Subject: Plug-in relay and socket for our control panels

We build control panels for heating and pumping plant, and need a two-pole changeover relay with a plug-in screw-terminal socket. The socket is wired once. A worn relay must then be changed in seconds, by hand, without touching the wiring. We expect 100,000 sets a year.

Each pole switches resistive loads of 15 A at 120 V AC, or 8 A at 240 V AC or 28 V DC. The supply has a 20 A fuse and a prospective fault current of 1 kA; the relay need not clear faults. Our controllers give 24 V DC and at most 70 mA, and the relay must still pull in at 20 V. Coil and load circuits need basic insulation, tested at 1,500 V.

Relay and socket must each interchange with the octal ones in service: eight pins of 2.36 ±0.08 mm on a 17.45 mm circle, and a keyed 8 mm post. Pins 1 and 8 are the commons, 4 and 5 normally closed, 3 and 6 normally open, 2 and 7 the coil.

The socket goes on an EN 60715 rail, 35 ±0.3 mm wide and 7.5 mm deep, or on a panel with two M4 screws 33 mm apart. It should come off the rail with one screwdriver and under 15 N. Each terminal takes two 12 AWG wires, tightened to 0.7 N·m.

The set may take up 45 mm along the rail, 62 mm across it and 95 mm in height, and weigh 160 g. The relay should pull out at 15 to 65 N. Fitters want to see from outside whether it has operated. It lives in a dry, locked cabinet with an earthed rail; keep dust and fingers out of the relay itself.

Our own works, which moulds and presses small electrical fittings, will make it. It has no heat-treatment furnace, and assembly and adjustment are done by hand at benches.

**Design reasoning**

## What the brief fixes

The octal pins, the rail, the panel holes and the wire size are given. The free space lies between them: eight terminals around a 17.45 mm pin circle, and a magnet with two changeover contacts above it.

The load cases are:

- 15 A through every joint from screw to screw. I size the path for 17 A.
- 20 V at the coil, when the magnet is weakest.
- Up to 65 N of pull on the cover, which must reach the pins without loading the contacts.
- 0.7 N·m on a terminal screw. I allow 0.8 N·m.

## Layout choices

| Choice | Taken | Alternative | Why the alternative loses |
|---|---|---|---|
| Terminals | four at each end, 9.6 mm pitch | eight in one row | a screw and two solid wires need 3.5 + 2 × 2.05 = 7.6 mm; with 1 mm walls between, eight take 68 mm against 45 |
| Magnet | hinged armature | plunger moving the contacts directly | at 20 V it gives about 1.1 N at the contacts, against 1.8 N |
| Holding the relay | grip of the pin clips | added retaining clip | 160 g weighs 1.6 N and the grip is at least about 20 N; a clip adds a hand movement to each change |

The socket is 40 × 51 mm. The rail latch brings the length to 54.8 mm, or 57.0 mm when drawn out. The relay's cover is 35 mm square and its top stands 83 mm above the foot.

## Pulling in at 20 V

The coil has 4,600 turns of 0.106 mm wire and 425 ohms. It takes 24 / 425 = 56 mA. At 20 V it gives 47 mA, or 216 ampere-turns.

The armature swings 3 degrees. The core's axis is 13.8 mm below the hinge, so the gap there is 0.72 mm plus a 0.1 mm shim. On a 9.5 mm pole this gives 0.33 T and about 3.1 N, neglecting the iron and the hinge gap. The moment is 3.1 × 13.8 = 43 N·mm. The return spring, estimated at 3 N on a 4.2 mm lever, needs 12.6 N·mm. The rest is reserve for a hot coil and for losses in the iron. The shim keeps the armature from sticking to the pole.

## Contacts

The contacts sit 24.3 mm from the hinge, where the armature's swing is about 1.25 mm: 0.2 mm of preset, 0.75 mm of open gap and 0.3 mm of overtravel. The blades are beryllium copper, 5 × 0.3 mm, with 15.5 mm free. Their stiffness, 3EI/L³, is about 1.25 N/mm, so they press with roughly 0.25 N closed and 0.4 N on the open side. I choose mill-hardened strip because the works has no furnace.

The blades are live and the armature is uninsulated steel, so a moulded carrier separates them. Sleeves around its rivets lengthen the surface path from blade to rivet to about 6.5 mm. Flexible leads join the blades to the common terminals, so no load current crosses the hinge.

## Gripping pins and wires

Each socket conductor is one piece of 0.8 mm brass, from screw pad to a two-leaf clip. The leaves stand 1.95 mm apart and the pin is 2.38 mm, so each bends 0.2 mm and presses with an estimated 7 N. Sixteen leaves give 112 N; with friction of 0.18 to 0.5 the relay pulls out at 20 to 56 N.

A terminal bay is 8.4 mm wide and leaves 2.45 mm on each side of the screw. Solid wire is 2.05 mm thick, but stranded wire about 2.4 mm: a screw and two of those need 3.5 + 2 × 2.4 = 8.3 mm, which an 8.1 mm bay would miss by 0.2 mm. The walls between the bays are 1.2 mm. The nut is 6.8 × 8.4 mm in a cell about 7.1 mm wide, so it cannot turn.

Fitters open the cabinet to change relays, so a guard is glued over each row of terminals. It stays on during wiring and can't be left off. Its holes are 7.8 mm square, so a worn screw comes out with its 7.6 mm washer, which a 7 mm round hole would shut in. A fingertip, taken as an 8 mm ball, sinks about 3.1 mm into them. The guard is 2.2 mm thick, so a screw on 2.4 mm wires lies 4.6 mm down. Teeth leave the wires a mouth 4 mm high. A loose screw rises into its hole, so unused ones must be driven home.

## Holding the rail

Two fixed hooks take one lip. A sprung latch ramps over the other and overlaps it by 1.2 mm. Its spring has a rate of 2.3 N/mm: it presses a 35 mm rail with 4.4 N, and needs about 8.5 N when drawn 2.2 mm to its stop.

## Materials and processes

At 100,000 sets a year, moulds and progressive dies suit nearly everything.

| Pieces | Material | Process and what it asks |
|---|---|---|
| Socket body | PBT-GF30 V0 | injection moulding; 0.7° draft |
| Bottom plate | PA6 V0 | injection moulding; slides for hooks and barbs |
| Rail latch | acetal | injection moulding |
| Carrier, clamp plate, terminal guards | PBT-GF30 V0 | injection moulding |
| Bobbin | PA6-GF30 V0 | injection moulding; side jaws for the winding room |
| Cover | clear PC V0 | injection moulding; pin slides for the screw holes |
| Screw caps, washer cap | clear PC V0 | injection moulding |
| Plug, contact block | phenolic | compression moulding; no snaps; stands soldering |
| Conductors, brackets, lugs | brass C260, plated | progressive die; relief beside bends |
| Base plate, frame, armature, cover washer | steel DC01, zinc | progressive die; drawn collars for threads |
| Core | steel C10C, nickel | cold heading, then tapping |
| Terminal nuts | steel C10C, zinc | cold heading, then tapping |
| Blades | beryllium copper | progressive die; grain along the blade |
| Contacts | silver-nickel, gold-flashed | pressed, sintered, riveted |
| Pins | brass tube, nickel | sawn, then beaded and flared in the plug |
| Links | copper wire, tinned | wire bending |
| Springs | spring steel; stainless 304 | coiling |
| Winding, coil tape | enamelled copper wire; polyester film | machine winding |
| Pole shim and base plate's sheet; coil lug pads | polyester film; vulcanised fibre | die cutting |

The bottom plate is unfilled nylon because of its snap arms. They are 0.8 mm thick, 4.4 mm long to the barb, and bend 0.4 mm: 1.5 × 0.8 × 0.4 / 4.4² = 2.5% strain, too much for the body's glass-filled PBT.

Screws, spring washers and rivets are bought. The terminal screws come with captive clamp washers.

## Order of assembly

1. Wind the bobbin, add the coil lugs, and stake the core through it into the frame.
2. Stake brackets and lugs in the contact block, screw it to the frame and solder the coil leads.
3. Rivet armature, carrier and blades together, seat them and hook on the return spring.
4. Solder the common leads. Bend the brackets to set the gaps and the spring tab to set pull-in.
5. Bead and flare the pins in the plug, crimp on the base plate with its sheet underneath and drop in the links. Lower the terminals' open forks over the links, close them and solder.
6. Fit the cover with three screws, test, and cap the screws.
7. Load conductors and nuts into the upturned socket body, snap on the bottom plate with its latch, drive the terminal screws and glue the guards over them.

## Check against the brief

| Target | Verdict |
|---|---|
| 45 × 62 × 95 mm | met: 40 × 57.0 × 83 mm, latch drawn out |
| 160 g | design figure 115 g, piece estimate up to 139 g; to be weighed |
| 15 A at 120 V AC; 8 A at 240 V AC and 28 V DC | designed for 17 A and 10 A; to be tested |
| 24 V, 70 mA | met: 56 mA |
| Pull-in at 20 V | 43 against 12.6 N·mm by estimate; to be tested |
| 1,500 V, basic insulation | about 3 mm of air between coil and contact circuits; to be tested |
| Octal fit and pin order | met: 2.38 mm pins, within 2.36 ±0.08 mm, on 17.45 mm round a keyed 8 mm post; 1 and 8 common, 4 and 5 closed, 3 and 6 open, 2 and 7 coil |
| Rail 35 ±0.3 mm | latches over the whole range; the spring presses only from about 34.85 mm, so the narrowest rails leave slight play; to cure it, the latch's 0.25 mm of free travel before the spring acts must come below 0.1 mm |
| Panel, M4 at 33 mm | met: 4.5 mm holes |
| Rail release under 15 N | about 8.5 N plus friction; to be tested |
| Two 12 AWG wires | solid wire of 2.05 mm fits the 2.45 mm beside the screw; stranded wire of about 2.4 mm has only 0.05 mm to spare, so its fit and grip are to be tested, and the bay widened if it jams |
| 0.7 N·m | nut cannot turn; to be tested |
| Pull-out 15 to 65 N | estimated 20 to 56 N; to be tested. Other relays' pins, 2.28 to 2.44 mm, stretch this to about 15 to 64 N, so the clips' 1.95 mm gap must be set by trial with both sizes |
| Change in seconds, by hand | wiring untouched: met, as all eight terminals stay in the socket; one pull and one push, if the pull-out force proves right |
| Visible operation, dust and fingers | view and fingers: met by the clear cover, which shows the moving contacts cross their 0.75 mm gap and has a screw in each of its holes; dust: met, as a 34 mm square of 0.25 mm polyester film, stuck under the base plate, closes its 1 mm notches and the slot round it; contacts free of silicone: missed, as its vapour fouls them and the common leads are insulated with it; the relay's glues are acrylic |
| 100,000 a year, no furnace | tooling suits the volume; frame, core and armature must go out for a magnetic anneal, and the contacts for sintering |

These weak spots stay open. The contacts may weld in a fault, and the relay is then exchanged. What the 20 A fuse lets through of the 1 kA has still to be worked out against the blades and common leads. Until a welded relay is exchanged, a heater may stay on, so the panel needs a limiter that cuts its supply through a separate contactor; you have yet to tell me whether your panels have one. The guards only keep fingers off the terminals and there is no earth terminal, so the set depends on the locked cabinet. The three cover screws and the steel washer under one of them touch unearthed metal, so glued plastic caps, 0.8 mm thick, cover them. The base plate is bare steel too, just where fingers grip the cover's rim, so the sheet that closes its notches also covers its corners. Only friction holds the relay in. On an upright rail that shakes, the socket needs end stops.

The model below still lacks silicone-free common leads. PTFE, which insulates the coil leads, is stiffer, and the armature bends the common leads at every stroke. A limp lead without silicone has to be found, and tried for pull-in, contact pressure and life. Please don't release the relay before it is in, nor let it switch heating without the separate limiter.

design.py (build123d, millimetres) builds the pieces and their assembly, and ends with product, the parts list, where each made piece names the folder of its shop programs. Part 1 of 2:

FILE: design.py
"""Two-pole plug-in relay with an octal plug, in its screw-terminal rail socket."""
from math import copysign, cos, radians, sin, sqrt, tan

from build123d import *


DRAFT = 0.7
PLAY, FIT = 0.2, 0.1  # where pieces move, and where they sit
SIDES = (-1, 1)
QUARTERS = [(sx, sy) for sy in SIDES for sx in SIDES]

# Octal base, 8 pins; they count anticlockwise from the key at the back, seen from above
PIN_CIRCLE, PIN_D, PIN_L = 17.45, 2.38, 10.5  # 3/32 inch tube, within the standard's 2.36 +-0.08
PIN_WALL, TIP_BORE, TIP_L = 0.3, 1.5, 0.8
BEAD_D, BEAD_H = 3.2, 1.2
FLARE_D = 3.3
POST_D, POST_L, KEY_W, KEY_R = 8, 15, 2.2, 5.2
PIN_NEAR = PIN_CIRCLE / 2 * sin(radians(22.5))
PINS = [(-PIN_CIRCLE / 2 * sin(radians(22.5 + 45 * k)), PIN_CIRCLE / 2 * cos(radians(22.5 + 45 * k))) for k in range(8)]

# Socket body
SOCKET_W, SOCKET_L = 40, 51
FOOT_H, PLATE_TOP, BAY_Z, DECK_Z, WALL_Z, BOSS_Z = 4, 6.5, 12, 15, 20.5, 25.5
DECK_L, BOSS_D, LOBE_X, LOBE_D = 23, 24.6, 9.6, 6.4
BAY_PITCH, BAY_W, BAY_BACK, SCREW_Y = 9.6, 8.4, 14.5, 18.5  # a bay takes the screw and two stranded 12 AWG wires
INNER_X, OUTER_X = BAY_PITCH / 2, 1.5 * BAY_PITCH
MOUNT_PITCH, MOUNT_D = 33, 4.5  # two M4 panel screws, ISO 273 medium
PLATE_W = 35
CELL_L, CELL_WALL, RIB, PARTITION, SEAT_LAP = 48.2, 1, 1.2, 2.4, 0.5
CELL_W = 4 * BAY_PITCH - PARTITION
WELL_D, WELL_Z, WELL_STEP_D, WELL_STEP_Z, PIN_HOLE, PIN_FUNNEL = 23, 23.2, 27, 13.9, 2.7, 3.7
RECESS_X, RECESS_L = 18.8, 4.3
PEG_W, PEG_T, PEG_Y, PEG_Z, PEG_LEAD = 2, 1.2, -24.6, 1, 0.7

# Foot for the 35 x 7.5 top-hat rail of EN 60715
RAIL_GAP, RAIL_SLOT, RAIL_REACH, HOOK_W = 35.4, 1.2, 1.5, 6
RAIL_Y, CATCH_Z = RAIL_GAP / 2, FOOT_H - RAIL_SLOT
FOOT_W, FOOT_L, FOOT_WALL = 39.6, (SOCKET_L - RAIL_GAP) / 2, 1.6
PROP_W, PROP_L, PROP_Y = 7.4, 2.8, 7.2
CORNER_CORE_X, CORNER_CORE_W, BACK_CORE_W = 15.6, 5.2, 10.6
SNAP_T, SNAP_W, BARB, BARB_Z = 0.8, 4, 0.35, 10.9
SNAP_Y = CELL_L / 2 - FIT / 2

# Rail latch
LATCH_W, LATCH_Z, LATCH_TRAVEL = 20, 1, 2.2
SHOULDER_X, SHOULDER_Y, TONGUE_X, TONGUE_Y = 6.4, -27.2, 3.4, -29.3
STEM_W, STEM_Z, LATCH_EYE = 4, 4.9, 1.6
LEDGE_W, LEDGE_L = 1.2, 6
LEDGES = [(s * BAY_PITCH, -RAIL_Y - LEDGE_L / 2) for s in SIDES]
LATCH_ENTRY = 2 * PLAY - SHOULDER_Y - RAIL_Y  # it is slid in from the rail's side
JAW_T, JAW_PROUD, NOSE_L, NOSE_Z, NOSE_LAND = 0.9, 0.8, 2, 0.2, 0.4
LATCH_SPRING_D, LATCH_SPRING_WIRE, LATCH_SPRING_Z, LATCH_PRELOAD, PEG_TAKE_UP = 3.2, 0.4, 3.35, 1.5, 0.25
JAW_BACK, NOSE_W = JAW_PROUD - JAW_T - RAIL_Y, LATCH_W - 2 * (LEDGE_W + PLAY)
LATCH_SPRING_L = JAW_BACK - PEG_Y - PEG_T

# Socket conductors; each leaf of a clip presses the pin with 7 N
STRIP_T, STRIP_R, STRIP_W, RELIEF = 0.8, 0.7, 5, 1
STRIP_Z = BAY_Z - STRIP_T
PAD_W, PAD_IN, PAD_OUT, PAD_HOLE = 6.8, 13, 21.5, 3.7
PAD_TAB_W, PAD_TAB_L = 2.2, 1.1
CLIP_FLOOR, CLIP_IN, CLIP_HEEL, HEEL_H, CLIP_GAP = 1.8, 6.8, 13.1, 0.9, 1.95
CLIP_W, CLIP_LEAN, LIP_W, LIP_L, LIP_ANGLE = 3, 4.1, 2.5, 0.8, 30
CLIP_L = ((CLIP_FLOOR - CLIP_GAP) / 2 + STRIP_R) / sin(radians(CLIP_LEAN))

# Terminal screws, M3.5, with captive washers and oblong nuts
TERMINAL_D, TERMINAL_PITCH, TERMINAL_L, TERMINAL_LIFT = 3.5, 0.6, 7, 2.4
NUT_W, NUT_L, NUT_H, TIP_WELL_D, TIP_WELL_Z = 6.8, 8.4, 2.8, 4, 5.6
NUT_Z = STRIP_Z - NUT_H
CLAMP_W, CLAMP_T, CLAMP_GROOVES = 7.6, 1.2, 20
GUARD_W, GUARD_IN, GUARD_OUT, GUARD_T, GUARD_TOOTH, GUARD_MOUTH = 39.2, 12.6, 25.2, 2.2, 1.2, 4
GUARD_HOLE = CLAMP_W + PLAY  # square, so that a screw comes out with its washer

# Plug, base plate and cover
PLUG_Z, PLUG_D, PLUG_T, SPIGOT_H, SPIGOT_WALL = BOSS_Z + BEAD_H, 32.5, 2.8, 3, 1.8
PLUG_FLAT = 0.3
BASE_W, BASE_T, BASE_R, COLLAR_H = 32.3, 0.8, 0.4, 2
COLLAR_D = 27.4  # one thickness clear of the ears' bends
CRIMP_DEPTH, CRIMP_ANGLE = 0.5, 25
EAR_W, EAR_H, EAR_HOLE, EAR_THREAD, EAR_COLLAR = 15, 7.2, 4.6, 2, 0.7
EAR_SHOULDER, EAR_TOP = 2.6, 5.8
SHEET_W, SHEET_T, CAP_T = 34, 0.25, 0.8  # insulation over the relay's bare steel
BASE_Z = PLUG_Z + PLUG_T + COLLAR_H
COVER_W, COVER_H, COVER_T, COVER_R, COVER_DRAFT = 35, 51.5, 1.2, 3, 0.75
COVER_RIB_X, COVER_RIB_W, COVER_RIB_H = 9.8, 1.5, 20
COVER_SCREW_H = BASE_T + BASE_R + EAR_HOLE + (BASE_T + BASE_R + COVER_T) * tan(radians(COVER_DRAFT))
EAR_ANGLE = 90 + COVER_DRAFT  # the ears lean in with the cover's walls

# Magnet; its pieces stand upright, with their z toward the front
COIL_Z, FRAME_BACK, HINGE_Y, HINGE_Z = 59, 15.4, -3.5, 72.8
IRON_T, IRON_R, FRAME_W = 1.5, 1.2, 18
FRAME_FOOT_W, FRAME_FOOT_L, FRAME_THREAD, FRAME_COLLAR, FRAME_SCREWS = 9, 13.5, 2.5, 1, (9, 2.6)
LOCK_D, LOCK_T = 6, 0.5
PRONG_W, PRONG_L = 2.4, 2.3
TAB_W, TAB_Y, TAB_WINDOW_L = 3, 8.2, 9.4
FRAME_HOLE_X, FRAME_HOLE_Y, FRAME_HOLE_D = 6, 10.2, 1.8
CORE_D, POLE_D, POLE_T, CORE_SPIGOT = 7, 9.5, 1.6, 5
SHIM_D, SHIM_T = 8, 0.1
EMBOSS_D, EMBOSS_H, STAKE_D = 11, 0.5, 6
CORE_MOUTH_D, CORE_MOUTH, CORE_THREAD, CORE_DRILL = 3.4, 1.5, 7, 9
CORE_L = FRAME_BACK - IRON_T - HINGE_Y - SHIM_T
BOBBIN_L, BOBBIN_D, BOBBIN_WALL = CORE_L - POLE_T, 22.2, 1
TAPE_OD = BOBBIN_D
WINDING_ID, WINDING_OD, CHEEK_TAPER = 9, 20.6, 0.15  # 24 V DC
COIL_LUG_W, COIL_LUG_T, COIL_LUG_FOOT, COIL_LUG_L, COIL_LUG_AT, COIL_LUG_ANGLE = 4, 0.3, 4, 5.5, 7, 15
LUG_PAD_W, LUG_PAD_L, LUG_PAD_T, LUG_PAD_AT = 6, 9.6, 0.2, 6.6
WIRE_END_D, WIRE_END_AT = 0.3, 12.2
COIL_LUG_X = WINDING_OD / 2 + LUG_PAD_T
WASHER_D, WASHER_T, WASHER_HOLE, WASHER_SINK, CORE_SCREW_HEAD = 12, 1.6, 4, 6.3, 5.6

# Armature and what it carries, measured from the hinge
SWING, ARMATURE_L = 3, 19.5  # at the contacts: 0.2 of preset, 0.75 of gap and 0.3 of overtravel
CARRIER_W, APRON_T, APRON_L, CLAMP_DOWN, CLAMP_H = 26, 1.2, 21, 5.4, 6.8
SKIRT_H, CARRIER_UP, CLAMP_PLATE_T, RIM_W, RIM_H = 2.4, 1.5, 1.8, 16, 4.2
ARMATURE_CORNER, ARMATURE_EAR = 4.5, 1.9
RIVET_X, RIVET_D, RIVET_HOLE, RIVET_GRIP = 4.4, 2, 2.1, 7
SLEEVE_D, SLEEVE_TOP, SHROUD_D, MIDDLE_PAD, BLADE_PEG, BLADE_PEG_PITCH = 3.8, 5.9, 5.6, 2.4, 1.2, 3.2
POLE_X, BLADE_W, BLADE_T, BLADE_SEAT, CONTACT_ARM = 9.8, 5, 0.3, 4.5, 24.3
TAIL_DOWN, TAIL_L, TAIL_ANGLE, TAIL_R, EYE_D = 0.8, 4.6, 35, 1, 1.8
LEAF_ROOT = TAIL_DOWN - CLAMP_DOWN - CLAMP_H / 2 - 0.4
CONTACT_D, CONTACT_H, CONTACT_CROWN, CONTACT_SHANK, CONTACT_GAP = 4.4, 1.1, 0.3, 2, 0.75

# Return spring; its loops pass over the heads of the frame's tab and the armature's tail, and lie round their necks
SPRING_UP, SPRING_D, SPRING_WIRE, POST_NECK, POST_HEAD = 4.2, 4.5, 0.5, 2.2, 2.2
LOOP_R = (SPRING_D - SPRING_WIRE) / 2
LOOP_OVER = LOOP_R - sqrt((LOOP_R - SPRING_WIRE / 2) ** 2 - (POST_NECK / 2) ** 2)
SPRING_Y = TAB_Y + IRON_T + LOOP_OVER
SPRING_L = SPRING_Y - HINGE_Y + IRON_T + LOOP_OVER - SPRING_UP * tan(radians(SWING))

# Contact block, terminals and links
BLOCK_Z, BLOCK_T, BLOCK_W, BLOCK_FRONT, BLOCK_BACK = 44.5, 3, 27.4, -15, 14
SEAT_W, SEAT_L, SEAT_H = 5.8, 3.4, 1.4
BARRIER_X, BARRIER_T, BARRIER_L, BARRIER_H = 4.9, 1.4, 8, 5.5
MARK_D, MARK_Y = 2.6, -8.6
NEST_T, NEST_L = 1.3, 12.5
TERMINAL_T, SHANK_W, CRIMP_DOWN = 0.8, 3.2, 7.1
FORK_L, FORK_MOUTH, FORK_LEAD = 2, 2.4, 0.9
LUG_W, LUG_H = 4, 4.4
SEAT_Z = BLOCK_Z + SEAT_H
BLADE_MID = BLADE_SEAT + BLADE_T / 2
CONTACT_Y = HINGE_Y - BLADE_MID * cos(radians(SWING)) - CONTACT_ARM * sin(radians(SWING))
CONTACT_Z = HINGE_Z + BLADE_MID * sin(radians(SWING)) - CONTACT_ARM * cos(radians(SWING))
STACK = BLADE_T / 2 + 2 * CONTACT_H + TERMINAL_T / 2
CLOSED_AT, OPEN_AT = (POLE_X, CONTACT_Y - STACK), (POLE_X, CONTACT_Y + STACK + CONTACT_GAP)
COIL_AT, COMMON_AT = (POLE_X, OPEN_AT[1] + 2 * PIN_NEAR), (10.8, 10.6)
POLE_TERMINALS = [CLOSED_AT, OPEN_AT, COIL_AT, COMMON_AT]
TERMINALS = [(-x, y) for x, y in reversed(POLE_TERMINALS)] + POLE_TERMINALS  # in the order of the pins
LINK_D, LINK_R, LINK_HOOK, LINK_TIP = 1.4, 1.4, 1.9, 0.9
LONG_KNEE, SHORT_KNEE, COMMON_KNEE = 20, 16, 17.8  # each link keeps 4 of air to the base plate and the block's screws
LINK_H, LINK_EYE = SEAT_Z - CRIMP_DOWN - PLUG_Z + PIN_L, LINK_D + FIT / 2


def symmetric(half):
    """An outline from its right half; a corner is x, y and perhaps a radius."""
    return half + [(-x, *rest) for x, *rest in reversed(half)]


def spring_post(root, loop):
    """Right edge of a post whose notches take a loop of the return spring."""
    edge, neck = TAB_W / 2, POST_NECK / 2
    return [(edge, root), (edge, loop - 1.1), (neck, loop - 0.5, 0.6), (neck, loop + 0.5, 0.6), (edge, loop + 1.1),
            (edge, loop + POST_HEAD, 0.8)]


def round_end(width, start, end):
    """Right edge of a strip with a rounded end."""
    return [(width / 2, start), (width / 2, end, width / 2 - 0.1)]


def pad_end(middle):
    """Outer end of a screw pad, with the stub of its tie to the strip."""
    half = [(PAD_W / 2, PAD_OUT, 0.5), (PAD_TAB_W / 2, PAD_OUT, 0.4), (PAD_TAB_W / 2, PAD_OUT + PAD_TAB_L)]
    return [(middle + x, *rest) for x, *rest in symmetric(half)]


# Outlines of the stampings; those of bent legs start at the end of the bend
LEAF = [(0, 0), (0, CLIP_L), (LIP_W, CLIP_L), (CLIP_W, 0)]
HEELED_LEAF = [*LEAF[:3], (CLIP_W, HEEL_H, 0.5), (CLIP_HEEL - CLIP_IN, HEEL_H, 0.4), (CLIP_HEEL - CLIP_IN, 0)]
LIP = [(0, 0), (0, LIP_L, 0.4), (LIP_W, LIP_L, 0.4), (LIP_W, 0)]
EAR = symmetric([(EAR_W / 2, 0), (EAR_W / 2, EAR_SHOULDER, 1), (EAR_TOP / 2, EAR_H, 1.5)])
BASE_END = symmetric([(BASE_W / 2 - BASE_T - BASE_R, EAR_W / 2), (BASE_W / 2 - 2 * BASE_T, EAR_W / 2, 0.3),
                      (BASE_W / 2 - 2 * BASE_T, EAR_W / 2 + 1, 0.4), (BASE_W / 2, EAR_W / 2 + 1, 0.4),
                      (BASE_W / 2, BASE_W / 2, 2)])
LEG_ROOT = FRAME_BACK - IRON_T - IRON_R
LEG_L = LEG_ROOT - HINGE_Y
TOP_LEG = symmetric([(FRAME_W / 2, 0), (FRAME_W / 2, LEG_L + PRONG_L, 0.8),
                     (FRAME_W / 2 - PRONG_W, LEG_L + PRONG_L, 0.8), (FRAME_W / 2 - PRONG_W, LEG_L)])
FRAME_FOOT = symmetric([(FRAME_FOOT_W / 2, 0), (FRAME_FOOT_W / 2, FRAME_FOOT_L, 2)])
BACK_TOP, BACK_BOTTOM = HINGE_Z - COIL_Z - IRON_T - IRON_R, BLOCK_Z - COIL_Z + IRON_T + IRON_R
FRAME_SIDE = [(FRAME_FOOT_W / 2, BACK_BOTTOM), (FRAME_FOOT_W / 2, BACK_BOTTOM + 3, 1),
              (FRAME_W / 2, BACK_BOTTOM + 7.5, 1), (FRAME_W / 2, BACK_TOP)]
TAB_ROOT = TAB_Y + IRON_T + IRON_R
SPRING_TAB = symmetric(spring_post(0, SPRING_UP - IRON_R))
NECK, NOTCH_BOTTOM, NOTCH_TOP = FRAME_W / 2 - PRONG_W - 0.15, -IRON_T - 0.3, 0.05  # rocks between the prongs
ARMATURE = symmetric([(FRAME_W / 2 - ARMATURE_CORNER, -ARMATURE_L, 1), (FRAME_W / 2, ARMATURE_CORNER - ARMATURE_L, 1),
                      (FRAME_W / 2, NOTCH_BOTTOM, 0.5), (NECK, NOTCH_BOTTOM), (NECK, NOTCH_TOP), (FRAME_W / 2, NOTCH_TOP, 0.5),
                      (FRAME_W / 2, ARMATURE_EAR, 0.8), *spring_post(ARMATURE_EAR, SPRING_UP)])
BLADE = symmetric(round_end(BLADE_W, 0, TAIL_DOWN - CONTACT_ARM - BLADE_W / 2))
BLADE_TAIL = symmetric(round_end(BLADE_W, 0, TAIL_L))
BLADE_HOLES = [(TAIL_DOWN - CONTACT_ARM, CONTACT_SHANK)] + [
    (TAIL_DOWN - CLAMP_DOWN + s * BLADE_PEG_PITCH / 2, BLADE_PEG + 0.1) for s in SIDES]
COIL_LUG = symmetric([(COIL_LUG_W / 2, 0), (COIL_LUG_W / 2, -COIL_LUG_FOOT, 0.5)])
COIL_LUG_TIP = symmetric(round_end(COIL_LUG_W, 0, COIL_LUG_L))
FORK = [(LINK_EYE / 2, LINK_EYE / 2 - CRIMP_DOWN, LINK_D / 2), (LINK_EYE / 2, FORK_LEAD - FORK_L - CRIMP_DOWN),
        (FORK_MOUTH / 2, -FORK_L - CRIMP_DOWN), (SHANK_W / 2, -FORK_L - CRIMP_DOWN)]
BRACKET = [(SHANK_W / 2, 0), *round_end(BLADE_W, 0, CONTACT_Z - SEAT_Z + BLADE_W / 2)]
SOLDER_LUG = [(SHANK_W / 2, 0), *round_end(LUG_W, 0, LUG_H)]
BRACKET_HOLE, LUG_EYE = (CONTACT_Z - SEAT_Z, CONTACT_SHANK), (LUG_H - LUG_W / 2, EYE_D)
TAIL_EYE, COIL_LUG_EYE = TAIL_L - 2, COIL_LUG_L - COIL_LUG_W / 2
FLOOR_IN, FLOOR_OUT, CLIP_OUT = PIN_NEAR - CLIP_FLOOR / 2, PIN_NEAR + CLIP_FLOOR / 2, CLIP_IN + CLIP_W
INNER_EDGE, OUTER_EDGE = INNER_X + PAD_W / 2, OUTER_X - PAD_W / 2
INNER_RUN = [(FLOOR_OUT, CLIP_OUT), (FLOOR_OUT, CLIP_OUT + RELIEF, 0.5), (INNER_EDGE, CLIP_OUT + RELIEF, 0.5), *pad_end(INNER_X),
             (INNER_EDGE - PAD_W, CLIP_HEEL + RELIEF, 0.4), (FLOOR_IN, CLIP_HEEL + RELIEF, 0.5), (FLOOR_IN, CLIP_HEEL)]
OUTER_RUN = [(CLIP_HEEL, FLOOR_IN), (CLIP_HEEL + 0.5, FLOOR_IN, 0.5), (OUTER_EDGE + STRIP_W, 5.5, 0.5),
             (OUTER_EDGE + STRIP_W, PAD_IN, 0.5), (OUTER_EDGE + PAD_W, PAD_IN, 0.5), *pad_end(OUTER_X),
             (OUTER_EDGE, FLOOR_OUT, 0.5), (CLIP_OUT, FLOOR_OUT)]
# Ribs of the bottom plate under the conductors: x, y, width, length
NUT_RIB_Y = SCREW_Y - (NUT_L + RIB) / 2 - PLAY
SUPPORTS = [(INNER_X, NUT_RIB_Y, 5.6, RIB), (OUTER_X, NUT_RIB_Y, 5.6, RIB), (PIN_NEAR, 10.3, RIB, 6.4), (10.3, PIN_NEAR, 6.4, RIB)]


def outline(corners, holes=()):
    """A face from corners, with holes (y, diameter) on its middle line."""
    with BuildSketch() as face:
        with BuildLine():
            Polyline([corner[:2] for corner in corners], close=True)
        make_face()
        for x, y, *radius in corners:
            if radius:
                fillet(face.vertices().sort_by_distance((x, y, 0))[0], *radius)
        for y, d in holes:
            with Locations((0, y)):
                Circle(d / 2, mode=Mode.SUBTRACT)
    return face.sketch


def flange(corners, t, radius, angle=90, holes=()):
    """A bend and its leg, rising from the edge y = 0 of a sheet that lies on z = 0."""
    left, right = sorted((corners[0][0], corners[-1][0]))
    centre = Axis((0, 0, t + radius), (1, 0, 0))
    with BuildPart() as leg:
        with BuildSketch(Plane.XZ), Locations((left, 0)):
            Rectangle(right - left, t, align=Align.MIN)
        revolve(axis=centre, revolution_arc=angle)
        extrude(outline(corners, holes).rotate(centre, angle), t)
    return leg.part


def turned(corners):
    """A round piece from its half section (radius, z)."""
    with BuildPart() as piece:
        with BuildSketch(Plane.XZ):
            add(outline(corners))
        revolve(axis=Axis.Z)
    return piece.part


def four(x, y):
    return Locations([(sx * x, sy * y) for sx, sy in QUARTERS])


def level(z):
    return Plane.XY.offset(z)


def keyed_post(grow):
    """Section of the octal post with its key."""
    with BuildSketch() as section:
        Circle(POST_D / 2 + grow)
        Rectangle(KEY_W + 2 * grow, KEY_R + grow, align=(Align.CENTER, Align.MIN))
    return section.sketch


def spigot(diameter, height, flats=True):
    """Four flats undercut its root, and the base plate's collar is pressed into them"""
    with BuildPart() as form:
        with BuildSketch():
            Circle(diameter / 2)
        extrude(amount=height)
        if flats:
            with BuildSketch():
                Rectangle(diameter - 2 * CRIMP_DEPTH, diameter - 2 * CRIMP_DEPTH, rotation=45)
            extrude(amount=height, taper=-CRIMP_ANGLE, mode=Mode.INTERSECT)
    return form.part


def in_bays(y):
    return GridLocations(BAY_PITCH, 2 * y, 4, 2)


def socket_cells():
    """Plan of the eight walled cells under the socket; their walls keep the nuts from turning"""
    with BuildSketch() as cells:
        Rectangle(CELL_W, 2 * (SCREW_Y + PLAY) + NUT_L)
        with GridLocations(BAY_PITCH, 0, 4, 1):
            Rectangle(SNAP_W + 2 * PLAY, CELL_L)
        add(keyed_post(CELL_WALL + PLAY), mode=Mode.SUBTRACT)
        for angle in (0, 90):
            Rectangle(CELL_W, CELL_WALL, rotation=angle, mode=Mode.SUBTRACT)
            Rectangle(2 * sqrt(2) * BAY_PITCH, CELL_WALL, rotation=angle + 45, mode=Mode.SUBTRACT)
        with four(BAY_PITCH, BAY_PITCH + CELL_L / 2):
            SlotCenterToCenter(CELL_L, PARTITION, rotation=90, mode=Mode.SUBTRACT)
        with GridLocations(0, CELL_L + 2 * CLIP_HEEL + RELIEF, 1, 2):
            Rectangle(PARTITION, CELL_L, mode=Mode.SUBTRACT)
        with GridLocations(MOUNT_PITCH, 0, 2, 1):
            Circle(MOUNT_D / 2 + CELL_WALL + FIT, mode=Mode.SUBTRACT)
    return cells.sketch


def make_socket_body():
    with BuildPart() as body:
        with BuildSketch(level(FOOT_H)):
            RectangleRounded(SOCKET_W, SOCKET_L, 0.5)
        extrude(amount=WALL_Z - FOOT_H, taper=DRAFT)
        with BuildSketch(level(DECK_Z)):
            Rectangle(2 * SOCKET_W, DECK_L)
        extrude(amount=WALL_Z, taper=-DRAFT, mode=Mode.SUBTRACT)
        fillet(body.edges().group_by(Axis.Z)[-1], 0.25)
        # Terminal bays; the outer ones widen at the back
        with BuildSketch(level(BAY_Z)), in_bays(SOCKET_L / 2):
            Rectangle(BAY_W, SOCKET_L - 2 * BAY_BACK)
        extrude(amount=WALL_Z, taper=-DRAFT, mode=Mode.SUBTRACT)
        with BuildSketch(level(BAY_Z)), four(RECESS_X - 1, BAY_BACK + RECESS_L / 2):
            Rectangle(2, RECESS_L)
        extrude(amount=WALL_Z, taper=-DRAFT, mode=Mode.SUBTRACT)
        # Raised octal seat
        with BuildSketch(level(DECK_Z)):
            Circle(BOSS_D / 2)
            with four(LOBE_X, PIN_NEAR):
                Circle(LOBE_D / 2)
        extrude(amount=BOSS_Z - DECK_Z, taper=DRAFT)
        fillet(body.edges().group_by(Axis.Z)[-1], 0.5)
        # Seat of the bottom plate, cells, and stepped wells for the clips
        with BuildSketch(level(FOOT_H)):
            Rectangle(PLATE_W, 2 * SOCKET_L)
            Rectangle(CELL_W + 2 * SEAT_LAP, CELL_L)
        extrude(amount=PLATE_TOP - FOOT_H, mode=Mode.SUBTRACT)
        for across, top in ((2 * SOCKET_L, BAY_Z), (WELL_STEP_D, WELL_STEP_Z), (WELL_D, WELL_Z)):
            with BuildSketch(level(PLATE_TOP)):
                add(socket_cells())
                Circle(across / 2, mode=Mode.INTERSECT)
            extrude(amount=top - PLATE_TOP, taper=DRAFT, mode=Mode.SUBTRACT)
        # A terminal is held down at both ends: its nut by two sills, and its pad by the bay's back wall
        with BuildSketch(level(STRIP_Z)), in_bays((PAD_OUT + FIT + CELL_L / 2) / 2):
            Rectangle(BAY_W - 2 * PLAY, CELL_L / 2 - PAD_OUT - FIT)
            Rectangle(SNAP_W + PLAY, CELL_L / 2, mode=Mode.SUBTRACT)
        extrude(amount=STRIP_T)
        with BuildSketch(level(BARB_Z - FIT)), in_bays(SNAP_Y + BARB / 2):  # ledges for the snap arms
            Rectangle(SNAP_W + PLAY, BARB + PLAY + FIT)
        extrude(amount=BAY_Z - BARB_Z + FIT, mode=Mode.SUBTRACT)
        # Funnels lead the pins in and seat their beads; the bore takes the keyed post
        with Locations(level(BOSS_Z)), Locations(PINS):
            CounterSinkHole(PIN_HOLE / 2, PIN_FUNNEL / 2, BOSS_Z - WELL_Z, counter_sink_angle=90)
        with BuildSketch(level(BOSS_Z)):
            add(keyed_post(PLAY))
        extrude(amount=FOOT_H - BOSS_Z, taper=DRAFT, mode=Mode.SUBTRACT)
        with BuildSketch(level(DECK_Z)), GridLocations(MOUNT_PITCH, 0, 2, 1):
            Circle(MOUNT_D / 2)
        extrude(amount=FOOT_H - DECK_Z, taper=-DRAFT, mode=Mode.SUBTRACT)
        # Buttressed peg that seats the latch spring and stops the latch
        with BuildSketch(level(PLATE_TOP)), Locations((0, PEG_Y + PEG_T)):
            Rectangle(PEG_W, 2 * PEG_T)
        extrude(amount=STEM_Z + PLAY - PLATE_TOP, taper=DRAFT)
        with BuildSketch(level(PLATE_TOP)), Locations((0, PEG_Y + PEG_T / 2)):
            Rectangle(PEG_W, PEG_T)
        extrude(amount=PEG_Z - PLATE_TOP, taper=DRAFT)
        chamfer(body.edges().group_by(Axis.Z)[0].sort_by(Axis.Y)[-1], PEG_LEAD)
    return body.part


def ledge_windows():
    """Windows over the latch's ledges; the body's partitions cover them"""
    with BuildPart() as windows:
        with BuildSketch(level(LATCH_Z - FIT)), Locations(LEDGES):
            Rectangle(LEDGE_W + PLAY, LEDGE_L)
        extrude(amount=PLATE_TOP, taper=-DRAFT)
    return windows.part


def make_bottom_plate():
    foot_y, slot = RAIL_Y + FOOT_L / 2, LATCH_W + 2 * PLAY
    with BuildPart() as plate:
        with BuildSketch(level(FOOT_H)):
            Rectangle(PLATE_W - PLAY, SOCKET_L)
            Rectangle(CELL_W + 2 * SEAT_LAP - PLAY, CELL_L - PLAY)
        extrude(amount=PLATE_TOP - FOOT_H)
        # Feet beside the rail, and props in its trough
        with BuildSketch(level(FOOT_H)):
            with GridLocations(0, 2 * foot_y, 1, 2):
                RectangleRounded(FOOT_W, FOOT_L, 0.5)
            with Locations((0, -foot_y)):
                Rectangle(slot, FOOT_L, mode=Mode.SUBTRACT)
            with four((FOOT_W - PROP_W) / 2, PROP_Y):
                Rectangle(PROP_W, PROP_L)
        extrude(amount=-FOOT_H, taper=DRAFT)
        with BuildSketch():  # coring
            with four(CORNER_CORE_X, foot_y):
                Rectangle(CORNER_CORE_W, FOOT_L - 2 * FOOT_WALL)
            with Locations((0, foot_y)), GridLocations(BACK_CORE_W + FOOT_WALL, 0, 2, 1):
                Rectangle(BACK_CORE_W, FOOT_L - 2 * FOOT_WALL)
        extrude(amount=FOOT_H, taper=DRAFT, mode=Mode.SUBTRACT)
        # Fixed rail hooks; the plate is shut above them
        with BuildSketch(level(CATCH_Z)), Locations((0, RAIL_Y)), GridLocations(2 * BAY_PITCH, 0, 2, 1):
            Rectangle(HOOK_W, 2 * RAIL_REACH)
        extrude(amount=LATCH_Z - CATCH_Z)
        chamfer([e for e in plate.edges().filter_by(Axis.X).filter_by_position(Axis.Z, CATCH_Z, CATCH_Z)
                 if e.center().Y < RAIL_Y], 0.3)
        # Latch way: ribs on both sides of the stem's groove; their ends stop the jaw
        with BuildSketch(level(FOOT_H)), Locations((0, -SOCKET_L / 2)):
            Rectangle(STEM_W + 2 * (PLAY + RIB), SOCKET_L / 2 + JAW_BACK - LATCH_TRAVEL, align=(Align.CENTER, Align.MIN))
        extrude(amount=PLAY - RAIL_SLOT)
        with BuildSketch(), Locations((0, -SOCKET_L / 2)):
            Rectangle(STEM_W + 2 * PLAY, 2 * (FOOT_L + LATCH_ENTRY + JAW_PROUD + PLAY))
        extrude(amount=STEM_Z + PLAY, mode=Mode.SUBTRACT)
        with BuildSketch(), Locations(LEDGES):  # the latch rides on these
            Rectangle(LEDGE_W + PLAY, LEDGE_L)
        extrude(amount=LATCH_Z - FIT)
        add(ledge_windows(), mode=Mode.SUBTRACT)
        with BuildSketch(level(FOOT_H)):
            with Locations((0, PEG_Y + PEG_T)):
                Rectangle(PEG_W + PLAY, 2 * PEG_T + PLAY)
            with GridLocations(MOUNT_PITCH + MOUNT_D, 0, 2, 1):
                SlotCenterToCenter(MOUNT_D, MOUNT_D + PLAY)
        extrude(amount=PLATE_TOP, mode=Mode.SUBTRACT)
        # Supports of the conductors, and seats of the nuts round wells for the screws' tips
        for x, y, width, length in SUPPORTS:
            with BuildSketch(level(PLATE_TOP)), four(x, y):
                Rectangle(width, length)
            extrude(amount=STRIP_Z - PLATE_TOP, taper=DRAFT)
        with BuildSketch(level(PLATE_TOP)), in_bays(SCREW_Y):
            Circle(NUT_W / 2 - PLAY)
        extrude(amount=NUT_Z - FIT - PLATE_TOP)
        with BuildSketch(level(TIP_WELL_Z)), in_bays(SCREW_Y):
            Circle(TIP_WELL_D / 2)
        extrude(amount=NUT_H, mode=Mode.SUBTRACT)
        # A snap arm at the mouth of each bay
        with BuildSketch(level(PLATE_TOP)), in_bays(SNAP_Y - SNAP_T / 2):
            Rectangle(SNAP_W, SNAP_T)
        extrude(amount=BAY_Z - FIT - PLATE_TOP, taper=DRAFT)
        root, tip = SNAP_Y - PLAY, CELL_L / 2 + BARB
        for x in (INNER_X, OUTER_X):
            for sx, sy in QUARTERS:
                with BuildSketch(Plane.YZ.offset(sx * x)):
                    add(outline([(sy * root, BARB_Z), (sy * tip, BARB_Z), (sy * tip, BARB_Z + PLAY), (sy * root, BAY_Z - FIT)]))
                extrude(amount=SNAP_W / 2 - FIT, both=True)
    return plate.part


def make_rail_latch():
    heel, tip = -RAIL_Y - RIB, NOSE_L - RAIL_Y
    with BuildPart() as latch:
        with BuildSketch(level(LATCH_Z)):
            add(outline(symmetric([(TONGUE_X, TONGUE_Y, 1.5), (SHOULDER_X, SHOULDER_Y, 2),
                                   (LATCH_W / 2, SHOULDER_Y, 1.5), (LATCH_W / 2, JAW_BACK)])))
        extrude(amount=CATCH_Z - LATCH_Z)
        with BuildSketch(Plane.YZ):  # the nose rides over the rail's lip
            add(outline([(heel, NOSE_Z), (-RAIL_Y, NOSE_Z), (tip, CATCH_Z - NOSE_LAND), (tip, CATCH_Z), (heel, CATCH_Z)]))
        extrude(amount=NOSE_W / 2, both=True)
        # The spring is put in, already pressed, between the stem and the jaw that bears on the rail's edge
        with BuildSketch(level(CATCH_Z)):
            for start, end in ((-SOCKET_L / 2, PEG_Y + PEG_T + PEG_TAKE_UP), (JAW_BACK, JAW_BACK + JAW_T)):
                with Locations((0, (start + end) / 2)):
                    Rectangle(STEM_W, end - start)
        extrude(amount=STEM_Z - CATCH_Z)
        with BuildSketch(level(CATCH_Z)), Locations((0, JAW_BACK + JAW_T / 2)):
            Rectangle(NOSE_W, JAW_T)
        extrude(amount=RAIL_SLOT - PLAY)
        # Screwdriver eye
        eye = symmetric([(STEM_W / 2, -SOCKET_L / 2 - LATCH_EYE, 1.4), (STEM_W / 2, -SOCKET_L / 2)])
        extrude(outline(eye), CATCH_Z, mode=Mode.SUBTRACT)
        # Trough for the spring, and the slot in which the peg runs
        with BuildSketch(level(LATCH_SPRING_Z - LATCH_SPRING_D / 2)), Locations((0, PEG_Y + PEG_T + PEG_TAKE_UP)):
            Rectangle(LATCH_SPRING_D + PLAY, LATCH_SPRING_L - PEG_TAKE_UP, align=(Align.CENTER, Align.MIN))
        extrude(amount=STEM_Z, mode=Mode.SUBTRACT)
        with BuildSketch(), Locations((0, PEG_Y)):
            Rectangle(PEG_W + PLAY, PEG_T + LATCH_TRAVEL + PLAY, align=(Align.CENTER, Align.MIN))
        extrude(amount=STEM_Z, mode=Mode.SUBTRACT)
    return latch.part


def clip_leaf(corners):
    """A leaf that leans in to the pin and ends in a flared lip"""
    lip = mirror(flange(LIP, STRIP_T, STRIP_R, LIP_ANGLE), level(STRIP_T / 2)).moved(Pos(0, CLIP_L))
    with BuildPart() as leaf:
        add(flange(corners, STRIP_T, STRIP_R, 90 + CLIP_LEAN))
        add(lip.rotate(Axis((0, 0, STRIP_T + STRIP_R), (1, 0, 0)), 90 + CLIP_LEAN))
    return leaf.part


def clip():
    """Two leaves on a floor; the long heel of one keeps a full section between them and the run"""
    root = Location((FLOOR_IN, CLIP_IN, 0), 90)
    leaves = [root * clip_leaf(HEELED_LEAF), mirror(root * clip_leaf(LEAF), Plane.YZ.offset(PIN_NEAR))]
    with BuildPart() as contact:
        with BuildSketch(), Locations((FLOOR_IN, CLIP_IN)):
            Rectangle(CLIP_FLOOR, CLIP_HEEL - CLIP_IN, align=Align.MIN)
        extrude(amount=STRIP_T)
        add(leaves)
    return contact.part


def conductor(run, screw_x, contact):
    """A screw pad, a run, and the clip that grips a pin"""
    with BuildPart() as strip:
        extrude(outline(run), STRIP_T)
        with Locations((screw_x, SCREW_Y)):
            Hole(PAD_HOLE / 2)
        add(contact)
    return strip.part


def make_inner_conductor_right():
    return conductor(INNER_RUN, INNER_X, clip())


def make_outer_conductor_right():
    return conductor(OUTER_RUN, OUTER_X, mirror(clip(), Plane((0, 0, 0), z_dir=(1, -1, 0))))


def make_inner_conductor_left():
    return mirror(make_inner_conductor_right(), Plane.YZ)


def make_outer_conductor_left():
    return mirror(make_outer_conductor_right(), Plane.YZ)


def cross_screw(section, recess):
    """A screw from its half section, with a cross recess in the head."""
    top = section[-1][1]
    with BuildPart() as screw:
        add(turned(section))
        for plane in (Plane.XZ, Plane.YZ):
            with BuildSketch(plane):
                add(outline(symmetric([(recess / 6, top - recess / 2.4), (recess / 2, top)])))
            extrude(amount=recess / 9, both=True, mode=Mode.SUBTRACT)
    return screw.part


def pan_screw(d, length):
    """ISO 7045."""
    return cross_screw([(0, -length), (d / 2, -length), (d / 2, 0), (d, 0), (d, 0.8 * d, d / 2), (0, 0.8 * d)], 1.1 * d)


def make_terminal_screw():
    thread, neck, head, height = TERMINAL_D / 2, 1.45, 3.3, 2.5
    with BuildPart() as screw:
        add(cross_screw([(0, -TERMINAL_L), (thread, -TERMINAL_L, 0.4), (thread, -CLAMP_T - 0.04), (neck, -CLAMP_T - 0.04),
                         (neck, 0), (head, 0), (head, height, 1.7), (0, height)], 4.2))
        with Locations((0, 0, height)):
            Box(1, 2 * head, 2, mode=Mode.SUBTRACT)
    return screw.part


def make_clamp_washer():
    with BuildPart() as washer:
        with BuildSketch():
            RectangleRounded(CLAMP_W, CLAMP_W, 0.9)
        extrude(amount=CLAMP_T)
        chamfer(washer.edges().group_by(Axis.Z)[-1], 0.4)
        with BuildSketch(level(CLAMP_T)), PolarLocations(0.6 * CLAMP_W, CLAMP_GROOVES):
            Rectangle(3, 0.4)
        extrude(amount=-0.3, mode=Mode.SUBTRACT)
        Hole(1.55)
    return washer.part


def make_terminal_nut():
    with BuildPart() as nut:  # tapped M3.5
        with BuildSketch():
            RectangleRounded(NUT_W, NUT_L, 0.5)
        extrude(amount=NUT_H)
        Hole(TERMINAL_D / 2)
    return nut.part


def make_terminal_guard():
    """It lies on the walls of four bays; screwdrivers go through its holes, and wires under its teeth"""
    with BuildPart() as guard:
        with BuildSketch():
            with Locations((0, (GUARD_IN + GUARD_OUT) / 2)):
                RectangleRounded(GUARD_W, GUARD_OUT - GUARD_IN, 0.5)
            with Locations((0, SCREW_Y)), GridLocations(BAY_PITCH, 0, 4, 1):
                RectangleRounded(GUARD_HOLE, GUARD_HOLE, 0.5, mode=Mode.SUBTRACT)
        extrude(amount=GUARD_T)
        with BuildSketch(), Locations((0, GUARD_OUT - GUARD_TOOTH / 2)), GridLocations(BAY_PITCH, 0, 4, 1):
            Rectangle(BAY_W - 2 * PLAY, GUARD_TOOTH)
        extrude(amount=BAY_Z + GUARD_MOUTH - WALL_Z, taper=DRAFT)
    return guard.part


def make_cover_screw():
    return pan_screw(EAR_THREAD, 3)  # locked by a nylon patch


def make_block_screw():
    return pan_screw(FRAME_THREAD, 6)


def make_spring_washer():
    with BuildPart() as washer:  # DIN 137, drawn flat
        with BuildSketch():
            Circle(LOCK_D / 2)
        extrude(amount=LOCK_T)
        Hole((FRAME_THREAD + PLAY) / 2)
    return washer.part


def make_core_screw():
    """ISO 7046 M3 x 8, locked by a nylon patch"""
    return cross_screw([(0, -8), (1.5, -8), (1.5, 1.5 - CORE_SCREW_HEAD / 2), (CORE_SCREW_HEAD / 2, 0), (0, 0)], 3.2)


def make_rivet():
    return turned([(0, -RIVET_GRIP - 1.2), (1.75, -RIVET_GRIP - 1.2, 1.1), (1.75, -RIVET_GRIP), (RIVET_D / 2, -RIVET_GRIP),
                   (RIVET_D / 2, 0), (1.75, 0), (1.75, 1.2, 1.1), (0, 1.2)])


def coils(outer, wire, start, end):
    return turned([(outer / 2 - wire, start), (outer / 2, start), (outer / 2, end), (outer / 2 - wire, end)])


def make_latch_spring():
    return coils(LATCH_SPRING_D, LATCH_SPRING_WIRE, 0, LATCH_SPRING_L)


def make_return_spring():
    with BuildPart() as spring:
        add(coils(SPRING_D, SPRING_WIRE, 2 * LOOP_R, SPRING_L - 2 * LOOP_R))
        for centre, way in ((LOOP_R, 1), (SPRING_L - LOOP_R, -1)):
            with BuildLine(Plane.XZ):
                leg = Line((LOOP_R, centre + way * 2 * LOOP_R), (LOOP_R, centre))
                JernArc(leg @ 1, leg % 1, LOOP_R, -way * 240)
            with BuildSketch(level(centre + way * 2 * LOOP_R)), Locations((LOOP_R, 0)):
                Circle(SPRING_WIRE / 2 - 0.01)
            sweep()
    return spring.part


def make_plug():
    with BuildPart() as plug:
        with BuildSketch():
            Circle(PLUG_D / 2)
        extrude(amount=PLUG_T)
        fillet(plug.edges().sort_by(Axis.Z)[0], 0.6)
        with Locations((0, -PLUG_D / 2)):  # small flat on the rim
            Box(PLUG_D, 2 * PLUG_FLAT, 2 * PLUG_T, mode=Mode.SUBTRACT)
        with Locations((0, 0, PLUG_T)):
            add(spigot(COLLAR_D, SPIGOT_H))
        with BuildSketch(level(PLUG_T)):
            Circle(COLLAR_D / 2 - SPIGOT_WALL)
        extrude(amount=SPIGOT_H, mode=Mode.SUBTRACT)
        with Locations((0, -COLLAR_D / 2, PLUG_T + SPIGOT_H)):  # index notch
            Box(3, 3 * SPIGOT_WALL, 2, mode=Mode.SUBTRACT)
        with BuildSketch():
            Circle(POST_D / 2)
        extrude(amount=-POST_L, taper=DRAFT)
        fillet(plug.edges().sort_by(Axis.Z)[0], 1)
        with BuildSketch():
            Rectangle(KEY_W, KEY_R, align=(Align.CENTER, Align.MIN))
        extrude(amount=1.5 - POST_L, taper=DRAFT)
        with BuildSketch(level(PLUG_T)):  # coring
            Circle(POST_D / 2 - SPIGOT_WALL)
        extrude(amount=-POST_L, taper=2 * DRAFT, mode=Mode.SUBTRACT)
        with Locations(level(PLUG_T)), Locations(PINS):
            CounterSinkHole((PIN_D + FIT) / 2, FLARE_D / 2, PLUG_T, counter_sink_angle=90)
    return plug.part


def make_pin():
    """A tube, beaded under the plug, flared above it to a funnel for the link, and closed in at its tip."""
    tube, bead, flare, bore = PIN_D / 2, BEAD_D / 2, FLARE_D / 2, PIN_D / 2 - PIN_WALL
    seat, lip, slant = -BEAD_H - (PIN_FUNNEL - BEAD_D) / 2, PIN_WALL / sqrt(2), PIN_WALL * tan(radians(22.5))
    neck, throat = seat - bead + tube, PLUG_T - flare + tube
    outside = [(tube, -PIN_L, 0.4), (tube, neck), (bead, seat), (bead, 0, 0.2), (tube, 0), (tube, throat), (flare, PLUG_T)]
    inside = [(flare - lip, PLUG_T + lip), (bore, throat + slant), (bore, -PIN_WALL), (bead - PIN_WALL, -PIN_WALL),
              (bead - PIN_WALL, seat + slant), (bore, neck + slant), (bore, 2 * TIP_L - PIN_L),
              (TIP_BORE / 2, TIP_L - PIN_L), (TIP_BORE / 2, -PIN_L)]
    return turned(outside + inside)


def base_ear():
    """An ear with its collar, tapped M2."""
    with BuildPart() as collar:
        with BuildSketch(level(BASE_T)), Locations((0, EAR_HOLE)):
            Circle((EAR_THREAD + BASE_T) / 2)
            Circle(EAR_THREAD / 2, mode=Mode.SUBTRACT)
        extrude(amount=EAR_COLLAR)
    with BuildPart() as ear:
        add(flange(EAR, BASE_T, BASE_R, EAR_ANGLE, [(EAR_HOLE, EAR_THREAD)]))
        add(collar.part.rotate(Axis((0, 0, BASE_T + BASE_R), (1, 0, 0)), EAR_ANGLE))
    return ear.part


def make_base_plate(crimped=True):
    with BuildPart() as base:
        extrude(outline(BASE_END + [(-x, -y, *radius) for x, y, *radius in BASE_END]), BASE_T)
        with Locations([Location((s * BASE_END[0][0], 0, 0), -s * 90) for s in SIDES]):
            add(base_ear())
        with Locations((0, 0, -COLLAR_H)):
            add(spigot(COLLAR_D + BASE_T, COLLAR_H, crimped))
            add(spigot(COLLAR_D, SPIGOT_H, crimped), mode=Mode.SUBTRACT)
    return base.part


def make_base_sheet():
    """It closes the base plate's notches and covers its corners, out to the cover's rim"""
    with BuildPart() as sheet:
        with BuildSketch():
            RectangleRounded(SHEET_W, SHEET_W, COVER_R)
            Circle((COLLAR_D + BASE_T) / 2 + FIT, mode=Mode.SUBTRACT)
        extrude(amount=-SHEET_T)
    return sheet.part


def cover_side(height):
    """Half the cover's width at a height over its rim."""
    return COVER_W / 2 - height * tan(radians(COVER_DRAFT))


def cover_form(inset):
    with BuildPart() as form:
        with BuildSketch():
            Rectangle(COVER_W - 2 * inset, COVER_W - 2 * inset)
        extrude(amount=COVER_H - inset, taper=COVER_DRAFT)
        fillet(form.edges().filter_by_position(Axis.Z, 1, COVER_H + 1), COVER_R - inset)
    return form.part


COVER_HOLES = [((s, 0, 0), COVER_SCREW_H, 2.4) for s in SIDES] + [((0, 1, 0), COIL_Z - BASE_Z, 3.4)]


def make_cover():
    with BuildPart() as cover:
        add(cover_form(0))
        add(cover_form(COVER_T), mode=Mode.SUBTRACT)
        # Two ribs on the back wall keep the frame from turning
        with BuildSketch(level(COVER_H - COVER_T)), Locations([(s * COVER_RIB_X, FRAME_BACK) for s in SIDES]):
            Rectangle(COVER_RIB_W, 2 * COVER_T)
        extrude(amount=-COVER_RIB_H, taper=DRAFT)
        add(cover_form(0), mode=Mode.INTERSECT)
        for way, height, d in COVER_HOLES:
            with BuildSketch(Plane((0, 0, height), z_dir=way)):
                Circle(d / 2)
            extrude(amount=COVER_W, mode=Mode.SUBTRACT)
    return cover.part


def make_cover_washer():
    with BuildPart() as washer:
        with BuildSketch():
            Circle(WASHER_D / 2)
        extrude(amount=WASHER_T)
        with Locations((0, 0, WASHER_T)):
            CounterSinkHole(WASHER_HOLE / 2, WASHER_SINK / 2, counter_sink_angle=90)
    return washer.part


def insulating_cap(d, height):
    """A cup over a round piece of metal on the cover."""
    inner, roof = d / 2 + PLAY, height + FIT
    return turned([(inner, 0), (inner + CAP_T, 0), (inner + CAP_T, roof + CAP_T, 0.5), (0, roof + CAP_T), (0, roof), (inner, roof)])


def make_screw_cap():
    return insulating_cap(2 * EAR_THREAD, 0.8 * EAR_THREAD)


def make_washer_cap():
    return insulating_cap(WASHER_D, WASHER_T)


def link_path(pin, knee):
    """Up through a pin, across to its terminal, and through the terminal's fork."""
    x, y, _ = Vector(TERMINALS[pin - 1]) - Vector(PINS[pin - 1])
    return [(0, 0, 0), (0, 0, knee), (x, y - copysign(LINK_HOOK, y), LINK_H), (x, y + copysign(LINK_TIP, y), LINK_H)]


def link(pin, knee):
    with BuildPart() as wire:
        with BuildLine():
            FilletPolyline(link_path(pin, knee), radius=LINK_R)
        with BuildSketch():
            Circle(LINK_D / 2)
        sweep()
    return wire.part


def make_long_link_left():
    return link(4, LONG_KNEE)


def make_long_link_right():
    return link(5, LONG_KNEE)


def make_short_link_left():
    return link(3, SHORT_KNEE)


def make_short_link_right():
    return link(6, SHORT_KNEE)


def make_common_link_left():
    return link(1, COMMON_KNEE)


def make_common_link_right():
    return link(8, COMMON_KNEE)


def make_contact_block():
    seats = TERMINALS + [(0, CLOSED_AT[1])]  # the middle one stays empty
    with BuildPart() as block:
        with BuildSketch(), Locations((0, (BLOCK_FRONT + BLOCK_BACK) / 2)):
            RectangleRounded(BLOCK_W, BLOCK_BACK - BLOCK_FRONT, 1.5)
        extrude(amount=-BLOCK_T)
        for z, way in ((0, 1), (-BLOCK_T, -1)):
            with BuildSketch(level(z)), Locations(seats):
                RectangleRounded(SEAT_W, SEAT_L, 0.5)
            extrude(amount=way * SEAT_H, taper=2 * DRAFT)
        # Barriers between the poles, and toward the frame
        with BuildSketch(), Locations((0, CONTACT_Y)):
            with GridLocations(2 * BARRIER_X, 0, 2, 1):
                SlotCenterToCenter(BARRIER_L, BARRIER_T, rotation=90)
            with Locations((0, BARRIER_L / 2)):
                Rectangle(2 * BARRIER_X, BARRIER_T)
        extrude(amount=BARRIER_H, taper=DRAFT)
        with BuildSketch(), Locations((0, MARK_Y)):  # ejector mark
            Circle(MARK_D / 2)
        extrude(amount=-PLAY, mode=Mode.SUBTRACT)
        # A nest sets the frame's foot square to the fixed contacts and at its distance from them
        with BuildSketch(), Locations((0, LEG_ROOT - FRAME_FOOT_L + NEST_L)):
            Rectangle(FRAME_FOOT_W + FIT + 2 * NEST_T, NEST_L + NEST_T, align=(Align.CENTER, Align.MAX))
            Rectangle(FRAME_FOOT_W + FIT, NEST_L, align=(Align.CENTER, Align.MAX), mode=Mode.SUBTRACT)
        extrude(amount=IRON_T, taper=DRAFT)
        with BuildSketch():
            with Locations(seats):
                Rectangle(SHANK_W + FIT, TERMINAL_T + FIT)
            with Locations([(0, y) for y in FRAME_SCREWS]):
                Circle(FRAME_THREAD / 2 + PLAY)
        extrude(amount=2 * BLOCK_T, both=True, mode=Mode.SUBTRACT)
    return block.part


def terminal(head, hole, staked):
    """A flat terminal that stands on its shoulders; its edges are staked under the block, and its fork is closed round a link."""
    tail = [(SHANK_W / 2, -CRIMP_DOWN - SHANK_W / 2, SHANK_W / 2 - PLAY)] if staked else FORK
    with BuildPart() as piece:
        with BuildSketch():
            add(outline(symmetric(tail + head), [hole]))
            if staked:
                with Locations((0, -CRIMP_DOWN)):
                    Circle(LINK_EYE / 2, mode=Mode.SUBTRACT)
                    Rectangle(PLAY, SHANK_W, align=(Align.CENTER, Align.MAX), mode=Mode.SUBTRACT)
        extrude(amount=TERMINAL_T)
        if staked:
            under = -BLOCK_T - 2 * SEAT_H
            extrude(outline(symmetric([(SHANK_W / 2, under - 0.8), (SHANK_W / 2 + 0.35, under)])), TERMINAL_T)
    return piece.part


def make_contact_bracket(staked=True):
    return terminal(BRACKET, BRACKET_HOLE, staked)


def make_solder_lug(staked=True):
    return terminal(SOLDER_LUG, LUG_EYE, staked)


def contact_rivet(shank):
    """A crowned contact head on z = 0, with its shank below."""
    with BuildPart() as rivet:
        with BuildSketch(Plane.XZ):
            with BuildLine():
                side = Polyline((0, CONTACT_H), (0, -shank), (CONTACT_SHANK / 2, -shank), (CONTACT_SHANK / 2, 0),
                                (CONTACT_D / 2, 0), (CONTACT_D / 2, CONTACT_H - CONTACT_CROWN))
                TangentArc(side @ 0, side @ 1, tangent=(1, 0))
            make_face()
        revolve(axis=Axis.Z)
    return rivet.part


def make_fixed_contact():
    with BuildPart() as contact:
        add(contact_rivet(TERMINAL_T))
        with BuildSketch(level(-TERMINAL_T)):
            Circle(CONTACT_SHANK / 2 + 0.25)
        extrude(amount=-0.4, taper=30)
    return contact.part


def make_moving_contact():
    with BuildPart() as contact:
        add(contact_rivet(BLADE_T / 2))
        mirror(about=level(-BLADE_T / 2))
    return contact.part


def make_frame():
    under_leg = Plane((0, BACK_TOP + IRON_R, FRAME_BACK), x_dir=(-1, 0, 0), z_dir=(0, 1, 0))
    with BuildPart() as frame:
        extrude(outline(symmetric(FRAME_SIDE)), IRON_T)
        # An emboss seats the frame on the cover's wall; the core is staked flush in it
        for z, mode in ((0, Mode.ADD), (IRON_T, Mode.SUBTRACT)):
            with BuildSketch(level(z)):
                Circle(EMBOSS_D / 2 + EMBOSS_H)
            extrude(amount=-EMBOSS_H, taper=45, mode=mode)
        with Locations(Location((0, 0, -EMBOSS_H), (180, 0, 0))):
            CounterSinkHole(CORE_SPIGOT / 2, STAKE_D / 2, counter_sink_angle=90)
        with Locations((0, BACK_TOP)):
            add(flange(TOP_LEG, IRON_T, IRON_R))
        with Locations(Location((0, BACK_BOTTOM, 0), 180)):
            add(flange(FRAME_FOOT, IRON_T, IRON_R, holes=[(LEG_ROOT - y, FRAME_THREAD) for y in FRAME_SCREWS]))
        with BuildSketch(under_leg.offset(BACK_BOTTOM - BACK_TOP - 2 * IRON_R)), Locations([(0, -y) for y in FRAME_SCREWS]):
            Circle((FRAME_THREAD + IRON_T) / 2)  # collars on the foot, tapped M2.5
            Circle(FRAME_THREAD / 2, mode=Mode.SUBTRACT)
        extrude(amount=FRAME_COLLAR)
        # The spring's tab is bent up out of a window between two holes
        with BuildSketch(under_leg):
            with Locations((0, TAB_WINDOW_L / 2 - TAB_ROOT)):
                Rectangle(TAB_W + 2 * IRON_T, TAB_WINDOW_L)
            with Locations((0, -FRAME_HOLE_Y)), GridLocations(2 * FRAME_HOLE_X, 0, 2, 1):
                Circle(FRAME_HOLE_D / 2)
        extrude(amount=IRON_T, mode=Mode.SUBTRACT)
        with Locations(under_leg.location * Pos(0, -TAB_ROOT)):
            add(flange(SPRING_TAB, IRON_T, IRON_R))
    return frame.part

def make_core(staked=True):
    spigot_r, mouth, flare, back = CORE_SPIGOT / 2, CORE_MOUTH_D / 2, (STAKE_D - CORE_SPIGOT) / 2, -IRON_T - EMBOSS_H
    stock = flare**2 * (spigot_r + flare / 3) / (spigot_r**2 - mouth**2)
    end = [(STAKE_D / 2, back), (spigot_r, back + flare)] if staked else [(spigot_r, back - stock)]
    with BuildPart() as core:
        add(turned([(0, end[0][1]), *end, (spigot_r, -EMBOSS_H), (CORE_D / 2, -EMBOSS_H, 0.2), (CORE_D / 2, BOBBIN_L),
                    (POLE_D / 2, BOBBIN_L, 0.3), (POLE_D / 2, CORE_L, 0.3), (0, CORE_L)]))
        with Locations((0, 0, back)):  # tapped M3 behind a plain mouth, whose rim alone is staked
            add(turned([(0, -1), (mouth, -1), (mouth, CORE_MOUTH), (1.5, CORE_MOUTH), (1.5, CORE_THREAD), (1.25, CORE_THREAD),
                        (1.25, CORE_DRILL), (0, CORE_DRILL + 0.75)]), mode=Mode.SUBTRACT)
    return core.part


def make_residual_shim():
    with BuildPart() as shim:  # keeps the armature from sticking to the pole
        with BuildSketch():
            Circle(SHIM_D / 2)
        extrude(amount=SHIM_T)
    return shim.part
